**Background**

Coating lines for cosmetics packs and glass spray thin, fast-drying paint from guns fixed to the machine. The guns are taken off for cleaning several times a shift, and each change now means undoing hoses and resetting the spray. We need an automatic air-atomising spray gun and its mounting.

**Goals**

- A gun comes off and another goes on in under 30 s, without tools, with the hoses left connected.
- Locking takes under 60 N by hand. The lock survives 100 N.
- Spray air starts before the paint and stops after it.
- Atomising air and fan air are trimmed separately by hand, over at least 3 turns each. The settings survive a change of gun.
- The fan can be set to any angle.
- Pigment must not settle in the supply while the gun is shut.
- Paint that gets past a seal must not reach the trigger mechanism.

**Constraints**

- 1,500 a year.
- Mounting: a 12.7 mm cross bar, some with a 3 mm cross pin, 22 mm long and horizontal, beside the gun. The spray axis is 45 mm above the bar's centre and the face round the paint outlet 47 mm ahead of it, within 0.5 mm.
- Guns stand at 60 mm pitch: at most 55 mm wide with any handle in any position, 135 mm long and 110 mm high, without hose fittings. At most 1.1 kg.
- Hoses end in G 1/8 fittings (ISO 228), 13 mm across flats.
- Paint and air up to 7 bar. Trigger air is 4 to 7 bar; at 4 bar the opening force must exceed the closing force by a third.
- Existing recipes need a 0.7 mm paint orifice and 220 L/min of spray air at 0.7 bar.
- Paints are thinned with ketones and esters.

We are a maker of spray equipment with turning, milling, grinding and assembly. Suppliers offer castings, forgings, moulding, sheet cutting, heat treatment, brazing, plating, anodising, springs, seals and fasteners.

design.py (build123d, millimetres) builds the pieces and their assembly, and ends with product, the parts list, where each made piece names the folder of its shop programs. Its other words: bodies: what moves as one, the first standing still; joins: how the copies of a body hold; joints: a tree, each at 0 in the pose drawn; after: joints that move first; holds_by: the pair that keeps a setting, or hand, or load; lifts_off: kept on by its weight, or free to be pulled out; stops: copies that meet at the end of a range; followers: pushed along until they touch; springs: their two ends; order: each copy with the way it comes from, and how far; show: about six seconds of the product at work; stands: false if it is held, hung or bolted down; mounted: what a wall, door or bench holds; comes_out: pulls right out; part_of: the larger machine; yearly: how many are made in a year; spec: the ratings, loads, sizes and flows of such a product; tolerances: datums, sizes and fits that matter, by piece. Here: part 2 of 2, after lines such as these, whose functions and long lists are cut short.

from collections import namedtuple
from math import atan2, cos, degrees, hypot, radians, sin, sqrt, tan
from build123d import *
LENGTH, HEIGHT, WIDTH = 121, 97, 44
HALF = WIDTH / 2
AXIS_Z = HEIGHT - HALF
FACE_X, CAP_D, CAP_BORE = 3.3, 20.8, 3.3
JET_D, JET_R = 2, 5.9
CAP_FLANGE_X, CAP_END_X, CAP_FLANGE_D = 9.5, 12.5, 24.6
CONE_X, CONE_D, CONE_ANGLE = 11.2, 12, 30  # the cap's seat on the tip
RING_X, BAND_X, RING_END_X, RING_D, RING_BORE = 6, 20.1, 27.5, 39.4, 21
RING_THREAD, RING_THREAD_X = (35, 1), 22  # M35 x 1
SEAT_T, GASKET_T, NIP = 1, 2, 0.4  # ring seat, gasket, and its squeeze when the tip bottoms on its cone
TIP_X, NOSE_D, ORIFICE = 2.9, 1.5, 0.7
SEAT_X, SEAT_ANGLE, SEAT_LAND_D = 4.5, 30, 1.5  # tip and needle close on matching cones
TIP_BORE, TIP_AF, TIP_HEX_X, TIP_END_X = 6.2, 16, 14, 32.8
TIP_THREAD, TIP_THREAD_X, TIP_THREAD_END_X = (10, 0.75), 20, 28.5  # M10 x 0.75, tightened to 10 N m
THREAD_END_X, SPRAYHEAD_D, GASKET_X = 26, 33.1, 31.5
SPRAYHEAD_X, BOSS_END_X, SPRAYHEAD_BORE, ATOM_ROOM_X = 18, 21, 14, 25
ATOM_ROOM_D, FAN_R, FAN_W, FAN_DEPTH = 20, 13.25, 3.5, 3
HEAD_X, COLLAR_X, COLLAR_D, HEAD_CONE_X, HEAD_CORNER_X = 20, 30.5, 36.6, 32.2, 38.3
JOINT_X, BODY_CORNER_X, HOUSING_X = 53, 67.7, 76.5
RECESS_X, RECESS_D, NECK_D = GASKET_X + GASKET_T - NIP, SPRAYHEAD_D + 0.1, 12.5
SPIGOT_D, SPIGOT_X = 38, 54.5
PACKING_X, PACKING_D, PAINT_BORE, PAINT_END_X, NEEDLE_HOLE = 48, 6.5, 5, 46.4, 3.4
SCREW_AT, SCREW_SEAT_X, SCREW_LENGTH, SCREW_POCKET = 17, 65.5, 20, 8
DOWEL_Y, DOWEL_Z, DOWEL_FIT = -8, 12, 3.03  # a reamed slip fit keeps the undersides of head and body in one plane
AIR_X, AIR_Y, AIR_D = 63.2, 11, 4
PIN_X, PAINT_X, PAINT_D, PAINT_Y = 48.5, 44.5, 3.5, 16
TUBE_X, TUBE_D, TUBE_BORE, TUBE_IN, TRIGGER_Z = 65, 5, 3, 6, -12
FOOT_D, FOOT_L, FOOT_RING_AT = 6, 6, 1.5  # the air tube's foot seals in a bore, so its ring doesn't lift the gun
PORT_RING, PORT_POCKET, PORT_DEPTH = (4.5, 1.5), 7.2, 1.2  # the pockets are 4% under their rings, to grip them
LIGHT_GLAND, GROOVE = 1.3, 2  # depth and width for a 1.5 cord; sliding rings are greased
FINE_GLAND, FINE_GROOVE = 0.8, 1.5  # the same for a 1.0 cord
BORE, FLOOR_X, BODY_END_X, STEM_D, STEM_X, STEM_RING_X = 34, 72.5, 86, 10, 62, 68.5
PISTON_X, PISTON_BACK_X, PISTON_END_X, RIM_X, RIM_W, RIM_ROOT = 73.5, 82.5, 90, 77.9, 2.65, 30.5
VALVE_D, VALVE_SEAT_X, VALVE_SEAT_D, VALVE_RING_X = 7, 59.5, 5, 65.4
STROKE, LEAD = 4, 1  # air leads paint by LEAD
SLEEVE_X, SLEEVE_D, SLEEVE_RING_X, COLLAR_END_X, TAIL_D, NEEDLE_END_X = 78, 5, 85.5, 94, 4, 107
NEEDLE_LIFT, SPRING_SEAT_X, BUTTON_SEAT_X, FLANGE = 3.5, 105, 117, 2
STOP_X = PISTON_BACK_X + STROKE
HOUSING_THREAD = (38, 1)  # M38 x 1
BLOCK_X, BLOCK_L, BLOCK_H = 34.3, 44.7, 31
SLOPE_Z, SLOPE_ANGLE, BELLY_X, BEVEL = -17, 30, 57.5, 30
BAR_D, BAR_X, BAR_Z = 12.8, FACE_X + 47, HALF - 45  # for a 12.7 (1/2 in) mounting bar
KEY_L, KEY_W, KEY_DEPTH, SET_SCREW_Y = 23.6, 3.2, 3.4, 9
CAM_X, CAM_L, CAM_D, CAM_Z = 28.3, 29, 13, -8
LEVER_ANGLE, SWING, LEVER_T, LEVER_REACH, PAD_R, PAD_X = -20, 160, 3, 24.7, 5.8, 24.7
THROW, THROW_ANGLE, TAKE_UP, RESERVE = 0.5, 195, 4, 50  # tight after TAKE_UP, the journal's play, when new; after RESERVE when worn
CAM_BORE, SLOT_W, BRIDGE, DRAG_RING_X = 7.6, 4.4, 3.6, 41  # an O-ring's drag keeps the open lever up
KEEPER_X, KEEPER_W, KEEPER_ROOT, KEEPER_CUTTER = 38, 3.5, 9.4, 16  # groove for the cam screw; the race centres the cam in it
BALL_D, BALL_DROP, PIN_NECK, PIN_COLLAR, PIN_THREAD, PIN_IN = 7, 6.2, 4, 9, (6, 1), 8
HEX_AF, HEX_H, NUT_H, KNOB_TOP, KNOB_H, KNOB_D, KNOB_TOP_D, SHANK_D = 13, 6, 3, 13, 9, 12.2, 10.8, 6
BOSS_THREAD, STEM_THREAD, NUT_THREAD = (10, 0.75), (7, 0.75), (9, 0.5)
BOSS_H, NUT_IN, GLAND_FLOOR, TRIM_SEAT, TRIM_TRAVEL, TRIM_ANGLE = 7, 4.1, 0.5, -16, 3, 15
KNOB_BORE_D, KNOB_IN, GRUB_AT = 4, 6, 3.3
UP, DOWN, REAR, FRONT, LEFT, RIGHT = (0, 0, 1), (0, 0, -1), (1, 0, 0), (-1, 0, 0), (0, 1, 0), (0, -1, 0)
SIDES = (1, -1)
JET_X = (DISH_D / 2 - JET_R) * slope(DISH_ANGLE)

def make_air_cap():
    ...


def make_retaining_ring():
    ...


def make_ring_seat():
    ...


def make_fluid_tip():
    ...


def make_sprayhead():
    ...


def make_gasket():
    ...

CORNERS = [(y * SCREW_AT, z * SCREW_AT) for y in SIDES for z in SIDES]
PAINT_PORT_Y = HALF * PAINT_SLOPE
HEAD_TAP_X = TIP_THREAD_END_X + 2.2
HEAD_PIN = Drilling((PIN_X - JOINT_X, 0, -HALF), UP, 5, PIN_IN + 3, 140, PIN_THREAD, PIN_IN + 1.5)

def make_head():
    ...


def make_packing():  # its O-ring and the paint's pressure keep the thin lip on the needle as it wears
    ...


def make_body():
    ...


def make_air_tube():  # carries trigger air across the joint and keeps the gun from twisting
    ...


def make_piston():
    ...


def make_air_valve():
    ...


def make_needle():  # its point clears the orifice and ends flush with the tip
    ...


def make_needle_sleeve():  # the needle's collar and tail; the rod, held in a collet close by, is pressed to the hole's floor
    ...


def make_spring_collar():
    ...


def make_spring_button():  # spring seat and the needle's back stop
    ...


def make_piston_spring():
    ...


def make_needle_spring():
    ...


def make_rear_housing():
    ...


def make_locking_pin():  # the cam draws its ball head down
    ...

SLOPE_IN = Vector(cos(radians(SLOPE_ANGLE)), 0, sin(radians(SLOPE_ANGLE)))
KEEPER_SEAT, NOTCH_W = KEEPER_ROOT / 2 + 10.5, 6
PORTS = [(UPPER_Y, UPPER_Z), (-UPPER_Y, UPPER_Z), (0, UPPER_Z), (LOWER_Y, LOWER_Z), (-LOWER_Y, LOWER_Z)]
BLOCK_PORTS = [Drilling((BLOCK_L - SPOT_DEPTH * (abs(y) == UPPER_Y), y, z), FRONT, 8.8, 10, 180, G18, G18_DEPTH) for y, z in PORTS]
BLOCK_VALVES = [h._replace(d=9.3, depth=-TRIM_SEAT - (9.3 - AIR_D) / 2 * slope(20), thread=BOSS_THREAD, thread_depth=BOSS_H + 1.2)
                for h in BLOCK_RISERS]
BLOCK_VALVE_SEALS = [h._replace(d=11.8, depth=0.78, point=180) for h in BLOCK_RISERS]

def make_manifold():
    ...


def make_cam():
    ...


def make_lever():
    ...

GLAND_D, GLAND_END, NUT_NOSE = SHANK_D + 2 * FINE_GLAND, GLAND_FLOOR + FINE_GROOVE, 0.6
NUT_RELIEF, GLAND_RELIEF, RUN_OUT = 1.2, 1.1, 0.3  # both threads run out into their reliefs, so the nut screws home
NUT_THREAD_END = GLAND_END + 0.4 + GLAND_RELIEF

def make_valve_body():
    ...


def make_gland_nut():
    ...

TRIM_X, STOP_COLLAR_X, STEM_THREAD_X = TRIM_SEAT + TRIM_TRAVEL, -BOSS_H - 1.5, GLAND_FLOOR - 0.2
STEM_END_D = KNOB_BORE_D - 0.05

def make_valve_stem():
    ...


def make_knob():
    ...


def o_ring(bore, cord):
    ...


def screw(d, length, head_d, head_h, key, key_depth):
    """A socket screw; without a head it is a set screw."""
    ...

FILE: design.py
def make_body_screw():  # ISO 14580 M4 x 20, T20
    with BuildPart() as part:
        Cylinder(2, SCREW_LENGTH, align=(Align.CENTER, Align.CENTER, Align.MAX))
        Cylinder(3.5, 3.1, align=(Align.CENTER, Align.CENTER, Align.MIN))
        fillet(part.edges().sort_by(Axis.Z)[-1], 0.6)
        with BuildSketch(Plane.XY.offset(3.1)):
            Circle(1.97)
            with PolarLocations(2.25, 6):
                Circle(0.85, mode=Mode.SUBTRACT)
        extrude(amount=-1.5, mode=Mode.SUBTRACT)
    return part.part

def make_dowel():  # ISO 2338 3 x 8
    with BuildPart() as dowel:
        Cylinder(1.5, 8, align=(Align.CENTER, Align.CENTER, Align.MIN))
        chamfer(dowel.edges().filter_by(GeomType.CIRCLE), 0.3)
    return dowel.part


def at(x, y=0, z=0):
    return Pos(x, y, AXIS_Z + z)


def point(x, y=0, z=0):
    return [x, y, AXIS_Z + z]


ALONG = Rot(0, 90, 0)  # a standard part's z along the spray axis, or a turned piece's x downward
CAM_AXIS_Z = CAM_Z - HALF
TRIM_Z = -HALF - BLOCK_H
AIR_YS = [s * AIR_Y for s in SIDES]

if __name__ == "__main__":
    port_ring, air_valve, body_screw, dowel = o_ring(*PORT_RING), make_air_valve(), make_body_screw(), make_dowel()
    valve_body, gland_nut, valve_stem, knob = make_valve_body(), make_gland_nut(), make_valve_stem(), make_knob()
    bar_screw, knob_screw = screw(5, 5, 0, 0, 2.5, 2), screw(3, 3, 0, 0, 1.5, 1.2)
    on_slope = Rot(0, -90 - SLOPE_ANGLE, 0) * Pos(0, 0, BAR_D / 2 + 5)
    under = [(x, s * y) for x, y in ((AIR_X, AIR_Y), (PAINT_X, PAINT_PORT_Y)) for s in SIDES]
    assembly = Compound(children=[
        at(BLOCK_X, 0, -HALF) * make_manifold(),  # Manifold-1
        *[at(BAR_X, s * SET_SCREW_Y, BAR_Z - HALF) * on_slope * bar_screw for s in SIDES],  # Bar screw
        at(DRAG_RING_X + GROOVE / 2, 0, CAM_AXIS_Z) * ALONG * o_ring(10, 1.5),  # Cam O-ring-1
        at(CAM_X, 0, CAM_AXIS_Z) * make_cam(),  # Cam-1
        at(CAM_X, 0, CAM_AXIS_Z) * Rot(LEVER_ANGLE, 0, 0) * make_lever(),  # Lever-1
        at(KEEPER_X, KEEPER_SEAT, CAM_AXIS_Z) * Rot(-90, 0, 0) * screw(3, 10, 5.5, 3, 2.5, 1.6),  # Cam screw-1
        *[at(AIR_X, y, TRIM_Z) * ALONG * valve_body for y in AIR_YS],  # Valve body
        *[at(AIR_X, y, TRIM_Z + BLOCK_VALVE_SEALS[0].depth / 2) * o_ring(9.5, 1) for y in AIR_YS],  # Valve body O-ring
        *[at(AIR_X, y, TRIM_Z - (GLAND_FLOOR + HEX_H - NUT_IN) / 2) * o_ring(6, 1) for y in AIR_YS],  # Gland O-ring
        *[at(AIR_X, y, TRIM_Z - HEX_H) * ALONG * gland_nut for y in AIR_YS],  # Gland nut
        *[at(AIR_X, y, TRIM_Z) * ALONG * valve_stem for y in AIR_YS],  # Valve stem
        *[at(AIR_X, y, TRIM_Z - KNOB_TOP) * ALONG * knob for y in AIR_YS],  # Knob
        *[at(AIR_X + STEM_END_D / 2 + 3, y, TRIM_Z - KNOB_TOP - GRUB_AT) * ALONG * knob_screw for y in AIR_YS],  # Knob screw
        at(JOINT_X) * make_head(),  # Head-1
        at(JOINT_X) * make_body(),  # Body-1
        at(SPIGOT_X - 5, DOWEL_Y, DOWEL_Z) * ALONG * dowel,  # Dowel-1
        at(RECESS_X - 4, 0, FAN_R) * ALONG * dowel,  # Dowel-2
        *[at(SCREW_SEAT_X, y, z) * ALONG * body_screw for y, z in CORNERS],  # Body screw
        *[at(SPIGOT_X + PORT_DEPTH / 2, y) * ALONG * port_ring for y in AIR_YS],  # Port O-ring
        *[at(x, y, PORT_DEPTH / 2 - HALF) * port_ring for x, y in under],  # Port O-ring
        at(TUBE_X, 0, -HALF) * ALONG * make_air_tube(),  # Air tube-1
        at(TUBE_X, 0, -HALF - FOOT_RING_AT - FINE_GROOVE / 2) * o_ring(4.2, 1),  # Air tube O-ring-1
        at(PIN_X, 0, -HALF) * ALONG * make_locking_pin(),  # Locking pin-1
        at(PACKING_X) * make_packing(),  # Packing-1
        at(PACKING_X + GROOVE / 2) * ALONG * o_ring(4, 1.5),  # Packing O-ring-1
        at(GASKET_X - NIP / 2) * make_gasket(),  # Gasket-1
        at(SPRAYHEAD_X) * make_sprayhead(),  # Sprayhead-1
        at(TIP_X) * make_fluid_tip(),  # Fluid tip-1
        at(0) * make_air_cap(),  # Air cap-1
        at(CAP_FLANGE_X - SEAT_T) * make_ring_seat(),  # Ring seat-1
        at(RING_X) * make_retaining_ring(),  # Retaining ring-1
        at(STEM_RING_X + GROOVE / 2) * ALONG * o_ring(9.5, 1.5),  # Stem O-ring-1
        at(PISTON_X) * make_piston(),  # Piston-1
        at(RIM_X + RIM_W / 2) * ALONG * o_ring(30, 2),  # Piston O-ring-1
        at(SLEEVE_RING_X + GROOVE / 2) * ALONG * o_ring(5, 1.5),  # Sleeve O-ring-1
        *[at(VALVE_SEAT_X, y) * air_valve for y in AIR_YS],  # Air valve
        *[at(VALVE_RING_X + GROOVE / 2, y) * ALONG * o_ring(4.2, 1.5) for y in AIR_YS],  # Air valve O-ring
        at(SEAT_X) * make_needle(),  # Needle-1
        at(SLEEVE_X) * make_needle_sleeve(),  # Needle sleeve-1
        at(COLLAR_END_X) * make_spring_collar(),  # Spring collar-1
        at(COLLAR_END_X + FLANGE) * ALONG * make_needle_spring(),  # Needle spring-1
        at(BUTTON_SEAT_X) * make_spring_button(),  # Spring button-1
        at(PISTON_BACK_X) * ALONG * make_piston_spring(),  # Piston spring-1
        at(HOUSING_X) * make_rear_housing(),  # Rear housing-1
    ])


def copies(name, *numbers):
    return [f"{name}-{n}" for n in numbers]


def thread(male, size, start, end):
    return {"male": male, "d": size[0], "pitch": size[1], "from": [start, 0, 0], "to": [end, 0, 0]}


def tapped(h):
    return {**thread(False, h.thread, 0, 0), "from": h.at, "to": tuple(Vector(h.at) + Vector(h.along) * h.thread_depth)}


def made(folder, material, finish, *threads):
    return {"folder": folder, "material": material, "finish": finish, **({"threads": list(threads)} if threads else {})}


def seal(size, rubber="FKM"):
    return {"bought": f"ORING {size}", "material": f"rubber {rubber}", "finish": "black rubber"}


def put(names, way=None, travel=40, **more):
    return {"put": [names] if isinstance(names, str) else names, **({"from": way, "travel": travel} if way else {}), **more}


def control_valve(n):
    return {"group": f"valve {n}", "steps": [
        put(f"Valve body-{n}"), put(f"Valve body O-ring-{n}", UP), put(f"Valve stem-{n}", UP), put(f"Gland O-ring-{n}", DOWN),
        put(f"Gland nut-{n}", DOWN), put(f"Knob-{n}", DOWN), put(f"Knob screw-{n}", REAR)]}


S303, S304, S420 = "stainless steel 303", "stainless steel 304", "stainless steel 420"
ALU, BRASS, POM = "aluminium 6061-T6", "brass C360", "acetal (POM)"
STEEL, ANODISED, WHITE = "stainless steel", "aluminium", "white plastic"
SHUT = 360 * TRIM_TRAVEL / STEM_THREAD[1]
CAM_AT = point(CAM_X, 0, CAM_AXIS_Z)
PORT_AT = [point(BLOCK_X + BLOCK_L - 2, y, z - HALF) for y, z in PORTS]
ATOM_OUT, FAN_OUT = point(FACE_X + 0.5, 0, (NOSE_D + CAP_BORE) / 4), point(JET_X + 0.5, 0, JET_R + 0.4)
TRIGGERED = {"open": {"trigger": STROKE}, "shut": {"trigger": 0}}

product = {
    "name": "Automatic air-atomising spray gun with lever manifold",
    "yearly": 1500,
    "pieces": {
        "Manifold": made("manifold", S303, STEEL, *map(tapped, BLOCK_VALVES + BLOCK_PORTS)),
        "Cam": made("cam", S420, STEEL),
        "Lever": made("lever", S420, STEEL),
        "Valve body": made("valve_body", BRASS, "nickel", thread(True, BOSS_THREAD, -BOSS_H, -1.5), thread(False, STEM_THREAD, -BOSS_H, GLAND_FLOOR),
                           thread(False, NUT_THREAD, HEX_H, NUT_THREAD_END)),
        "Gland nut": made("gland_nut", BRASS, "nickel", thread(True, NUT_THREAD, NUT_NOSE - NUT_IN, -NUT_RELIEF)),
        "Valve stem": made("valve_stem", S303, STEEL, thread(True, STEM_THREAD, 1.5 - BOSS_H, STEM_THREAD_X)),
        "Knob": made("knob", S303, STEEL),
        "Head": made("head", S303, STEEL, thread(False, TIP_THREAD, HEAD_X - JOINT_X, HEAD_TAP_X - JOINT_X), tapped(HEAD_PIN)),
        "Body": made("body", ALU, ANODISED, thread(True, HOUSING_THREAD, HOUSING_X + 2 - JOINT_X, BODY_END_X - JOINT_X)),
        "Air tube": made("air_tube", S303, STEEL),
        "Locking pin": made("locking_pin", S420, STEEL, thread(True, PIN_THREAD, -PIN_IN, -2)),  # from tempered bar, QT800
        "Packing": made("packing", "PTFE", WHITE),
        "Gasket": made("gasket", "rubber FKM", "black rubber"),
        "Sprayhead": made("sprayhead", S303, STEEL, thread(True, RING_THREAD, BOSS_END_X - SPRAYHEAD_X, THREAD_END_X - SPRAYHEAD_X)),
        # the tip's seat is lapped
        "Fluid tip": made("fluid_tip", S303, STEEL, thread(True, TIP_THREAD, TIP_THREAD_X - TIP_X, TIP_THREAD_END_X - TIP_X)),
        "Air cap": made("air_cap", BRASS, "nickel"),
        "Ring seat": made("ring_seat", "PP", WHITE),
        "Retaining ring": made("retaining_ring", ALU, ANODISED, thread(False, RING_THREAD, RING_THREAD_X - RING_X, RING_END_X - RING_X)),
        "Piston": made("piston", POM, WHITE),

        "Air valve": made("air_valve", POM, WHITE),
        "Needle": made("needle", S304, STEEL),  # hard-drawn rod
        "Needle sleeve": made("needle_sleeve", S303, STEEL),
        "Spring collar": made("spring_collar", POM, WHITE),
        "Spring button": made("spring_button", POM, WHITE),
        "Needle spring": made("needle_spring", S304, STEEL),
        "Piston spring": made("piston_spring", S304, STEEL),
        "Rear housing": made("rear_housing", ALU, ANODISED, thread(False, HOUSING_THREAD, 0, STOP_X - 2 - HOUSING_X)),
        "Body screw": {"bought": "six-lobe cheese head screw ISO 14580 M4x20 A2", "material": S304, "finish": STEEL, "grams": 2.7,
                       "threads": [{"male": True, "d": 4, "pitch": 0.7, "from": [0, 0, 0], "to": [0, 0, -SCREW_LENGTH]}]},
        "Bar screw": {"bought": "ISO4026 M5x5", "material": S304, "finish": STEEL},
        "Knob screw": {"bought": "ISO4026 M3x3", "material": S304, "finish": STEEL},
        "Cam screw": {"bought": "ISO4762 M3x10", "material": S304, "finish": STEEL},
        "Dowel": {"bought": "ISO2338 3x8", "material": S304, "finish": STEEL},
        # FEPM of the ETP kind bears the ketones and esters of thinners; the FKM rings meet only air
        "Port O-ring": seal("4.5x1.5", "FEPM"), "Packing O-ring": seal("4x1.5", "FEPM"),
        "Sleeve O-ring": seal("5x1.5"), "Air tube O-ring": seal("4.2x1"),
        "Stem O-ring": seal("9.5x1.5"), "Piston O-ring": seal("30x2"), "Air valve O-ring": seal("4.2x1.5"),
        "Gland O-ring": seal("6x1"), "Valve body O-ring": seal("9.5x1"), "Cam O-ring": seal("10x1.5"),
    },
    "bodies": {
        "manifold": ["Manifold-1"],
        "cam": ["Cam-1", "Lever-1", "Cam O-ring-1"],
        "atomising knob": ["Valve stem-1", "Knob-1", "Knob screw-1"],
        "fan knob": ["Valve stem-2", "Knob-2", "Knob screw-2"],
        "gun": ["Head-1", "Body-1", "Dowel-1", "Dowel-2", *copies("Body screw", 1, 2, 3, 4), *copies("Port O-ring", *range(1, 7)), "Air tube-1",
                "Air tube O-ring-1", "Locking pin-1", "Packing-1", "Packing O-ring-1", "Gasket-1", "Sprayhead-1", "Fluid tip-1",
                "Stem O-ring-1", "Spring button-1", "Rear housing-1", "Piston spring-1", "Needle spring-1"],
        "ring": ["Retaining ring-1", "Ring seat-1"],  # the seat lies loose in the ring
        "cap": ["Air cap-1"],
        # the air valves hang in their T-slots with 0.2 of end play
        "piston": ["Piston-1", "Piston O-ring-1", "Sleeve O-ring-1", *copies("Air valve", 1, 2), *copies("Air valve O-ring", 1, 2)],
        "needle": ["Needle-1", "Needle sleeve-1", "Spring collar-1"],
    },
    "joins": [["Lever-1", "Cam-1", "braze"],  # the tang is nickel-brazed in its mortise, then both are hardened as one
              ["Dowel-1", "Head-1", "press"], ["Dowel-2", "Head-1", "press"], ["Air tube-1", "Body-1", "press"],
              ["Needle sleeve-1", "Needle-1", "press"]],
    "joints": [
        # the O-ring holds the open lever; locked, the greased wedge holds by friction, and with wear it runs on to -RESERVE
        {"name": "lock", "type": "hinge", "on": "manifold", "moves": "cam", "at": CAM_AT, "axis": FRONT, "range": [-TAKE_UP, SWING],
         "holds_by": ["Cam O-ring-1", "Manifold-1"]},
        {"name": "release", "type": "slide", "on": "manifold", "moves": "gun", "at": point(PIN_X, 0, -HALF), "axis": UP, "range": [0, 20],
         "after": {"lock": SWING}, "comes_out": True, "lifts_off": True},
        {"name": "trigger", "type": "slide", "on": "gun", "moves": "piston", "at": point(PISTON_X), "axis": REAR, "range": [0, STROKE]},
        {"name": "needle", "type": "slide", "on": "gun", "moves": "needle", "at": point(PACKING_X), "axis": REAR, "range": [0, NEEDLE_LIFT]},
        {"name": "ring", "type": "screw", "on": "gun", "moves": "ring", "at": point(RING_X), "axis": FRONT, "pitch": RING_THREAD[1],
         "range": [0, 2200], "comes_out": True},
        {"name": "fan angle", "type": "hinge", "on": "gun", "moves": "cap", "at": point(CONE_X), "axis": REAR, "after": {"ring": 90},
         "holds_by": ["Air cap-1", "Fluid tip-1"]},
        *({"name": f"{air} air", "type": "screw", "on": "manifold", "moves": f"{air} knob", "at": point(AIR_X, y, TRIM_Z), "axis": UP,
           "pitch": STEM_THREAD[1], "range": [0, SHUT], "holds_by": [f"Gland O-ring-{n}", f"Valve stem-{n}"]}
          for n, air, y in zip((1, 2), ("atomising", "fan"), AIR_YS)),
    ],
    "stops": [
        {"joint": "lock", "at": -TAKE_UP, "between": ["Cam-1", "Locking pin-1"]},
        {"joint": "lock", "at": SWING, "between": ["Cam-1", "Cam screw-1"]},
        {"joint": "release", "at": 0, "between": ["Head-1", "Manifold-1"]},
        {"joint": "trigger", "at": 0, "between": ["Air valve-1", "Body-1"]},
        {"joint": "trigger", "at": STROKE, "between": ["Piston-1", "Rear housing-1"]},
        {"joint": "needle", "at": 0, "between": ["Needle-1", "Fluid tip-1"]},
        {"joint": "needle", "at": NEEDLE_LIFT, "between": ["Needle sleeve-1", "Spring button-1"]},
        *({"joint": f"{air} air", "at": end, "between": [f"Valve stem-{n}", other]}
          for n, air in ((1, "atomising"), (2, "fan")) for end, other in ((0, f"Valve body-{n}"), (SHUT, "Manifold-1"))),
    ],
    "followers": [{"joint": "needle", "between": ["Needle sleeve-1", "Piston-1"], "toward": -1}],
    "springs": [{"copy": "Piston spring-1", "from": ["piston", point(PISTON_BACK_X)], "to": ["gun", point(SPRING_SEAT_X)]},
                {"copy": "Needle spring-1", "from": ["needle", point(COLLAR_END_X + FLANGE)], "to": ["gun", point(BUTTON_SEAT_X - FLANGE)]}],
    "order": [
        {"group": "packing", "steps": [put("Packing-1"), put("Packing O-ring-1", FRONT)]},
        {"group": "body", "steps": [put("Body-1"), put("Air tube-1", DOWN), put("Air tube O-ring-1", DOWN), put("Stem O-ring-1", REAR),
                                    put(copies("Port O-ring", 1, 2), FRONT)]},
        {"group": "piston", "steps": [
            put("Piston-1"), put(["Piston O-ring-1", "Sleeve O-ring-1"], REAR), put("Air valve-1", LEFT), put("Air valve-2", RIGHT),
            put(copies("Air valve O-ring", 1, 2), FRONT)]},
        {"group": "needle", "steps": [put("Needle-1"), put("Needle sleeve-1", REAR)]},
        {"group": "gun", "steps": [
            put("Head-1"), put("Dowel-1", REAR), put("@packing", REAR), put("@body", REAR), put(copies("Body screw", 1, 2, 3, 4), REAR),
            put("Dowel-2", FRONT), put("Gasket-1", FRONT), put("Sprayhead-1", FRONT), put("Fluid tip-1", FRONT), put("Air cap-1", FRONT),
            put("Ring seat-1", FRONT), put("Retaining ring-1", FRONT), put("@piston", REAR), put("@needle", REAR, 90),
            put("Spring collar-1", REAR), put("Needle spring-1", REAR), put("Spring button-1", REAR), put("Piston spring-1", REAR),
            put("Rear housing-1", REAR, 50), put("Locking pin-1", DOWN), put(copies("Port O-ring", 3, 4, 5, 6), DOWN)]},
        {"group": "cam", "steps": [put("Cam-1"), put("Lever-1", tuple(Vector(LEFT).rotate(Axis.X, LEVER_ANGLE))), put("Cam O-ring-1", REAR)]},
        control_valve(1), control_valve(2),
        put("Manifold-1"), put("@valve 1", DOWN), put("@valve 2", DOWN), put(copies("Bar screw", 1, 2), tuple(-SLOPE_IN)),
        # the cam's way in is open to the rear, so it slides in unlocked under the gun; its screw and the locking pin take thread locker
        put("@gun", UP), put("@cam", FRONT, turn={"at": CAM_AT, "axis": FRONT, "angle": SWING}), put("Cam screw-1", LEFT),
    ],
    "show": [{"move": {"lock": SWING}, "seconds": 0.7}, {"move": {"release": 20}, "seconds": 0.6},
             {"move": {"release": 0}, "seconds": 0.6}, {"move": {"lock": 0}, "seconds": 0.7},
             {"move": {"ring": 90}, "seconds": 0.3}, {"move": {"fan angle": 180}, "seconds": 0.7}, {"move": {"ring": 0}, "seconds": 0.3},
             {"move": {"fan air": SHUT / 2, "atomising air": SHUT / 4}, "seconds": 1},
             {"move": {"trigger": STROKE}, "seconds": 0.6}, {"move": {"trigger": 0}, "seconds": 0.6}],
    "tolerances": {  # the lengths that set the gasket's squeeze
        "Fluid tip": {"datums": [[SPRAYHEAD_X - TIP_X, 7.5, 0]], "features": [{"at": [TIP_END_X - TIP_X, TIP_BORE / 2 + 0.1, 0], "place": 0.03}]},
        "Sprayhead": {"datums": [[0, 8, 0]], "features": [{"at": [GASKET_X - SPRAYHEAD_X, 11, 0], "place": 0.03}]},
        "Head": {"datums": [[0, 20, 0]], "features": [{"at": [RECESS_X - JOINT_X, 0, 9], "place": 0.04},
                                                      {"at": [TIP_END_X - 0.8 - JOINT_X, 4.4, 0], "place": 0.03}]},
    },
    "stands": False,
    "mounted": ["Manifold-1"],
    "part_of": "spray coating machine",
    "spec": {
        "size": [LENGTH, None, HEIGHT], "grams": 925, "mates": [["Manifold-1", "G1/8"]],
        "loads": [{"in": name, "bar": 7} for name in ("Manifold-1", "Head-1", "Body-1")] + [{"joint": "lock", "newtons": 100}],
        "work": [{"drive": "trigger", "by": "fluid", "out": "needle", "travel": STROKE - LEAD, "newtons": 40, "rated": 300}],
        "flows": [
            {"of": "paint", "bar": 7, "in": PORT_AT[0], "out": point(TIP_X + 0.1), "bore": ORIFICE, **TRIGGERED},
            {"of": "paint", "bar": 7, "in": PORT_AT[0], "out": PORT_AT[1], "bore": PAINT_D - 0.5},
            {"of": "air", "bar": 7, "in": PORT_AT[3], "out": ATOM_OUT, "bore": 0.7, **TRIGGERED},  # the width of a ring gap
            {"of": "air", "bar": 7, "in": PORT_AT[3], "out": ATOM_OUT, "open": {"trigger": STROKE}, "shut": {"trigger": STROKE, "atomising air": SHUT}},
            {"of": "air", "bar": 7, "in": PORT_AT[4], "out": FAN_OUT, "bore": JET_D, **TRIGGERED},
            {"of": "air", "bar": 7, "in": PORT_AT[4], "out": FAN_OUT, "open": {"trigger": STROKE}, "shut": {"trigger": STROKE, "fan air": SHUT}},
            {"of": "air", "bar": 7, "in": PORT_AT[2], "out": point(FLOOR_X - 1, 0, TRIGGER_Z), "bore": TUBE_BORE - 0.5}],
    },
}
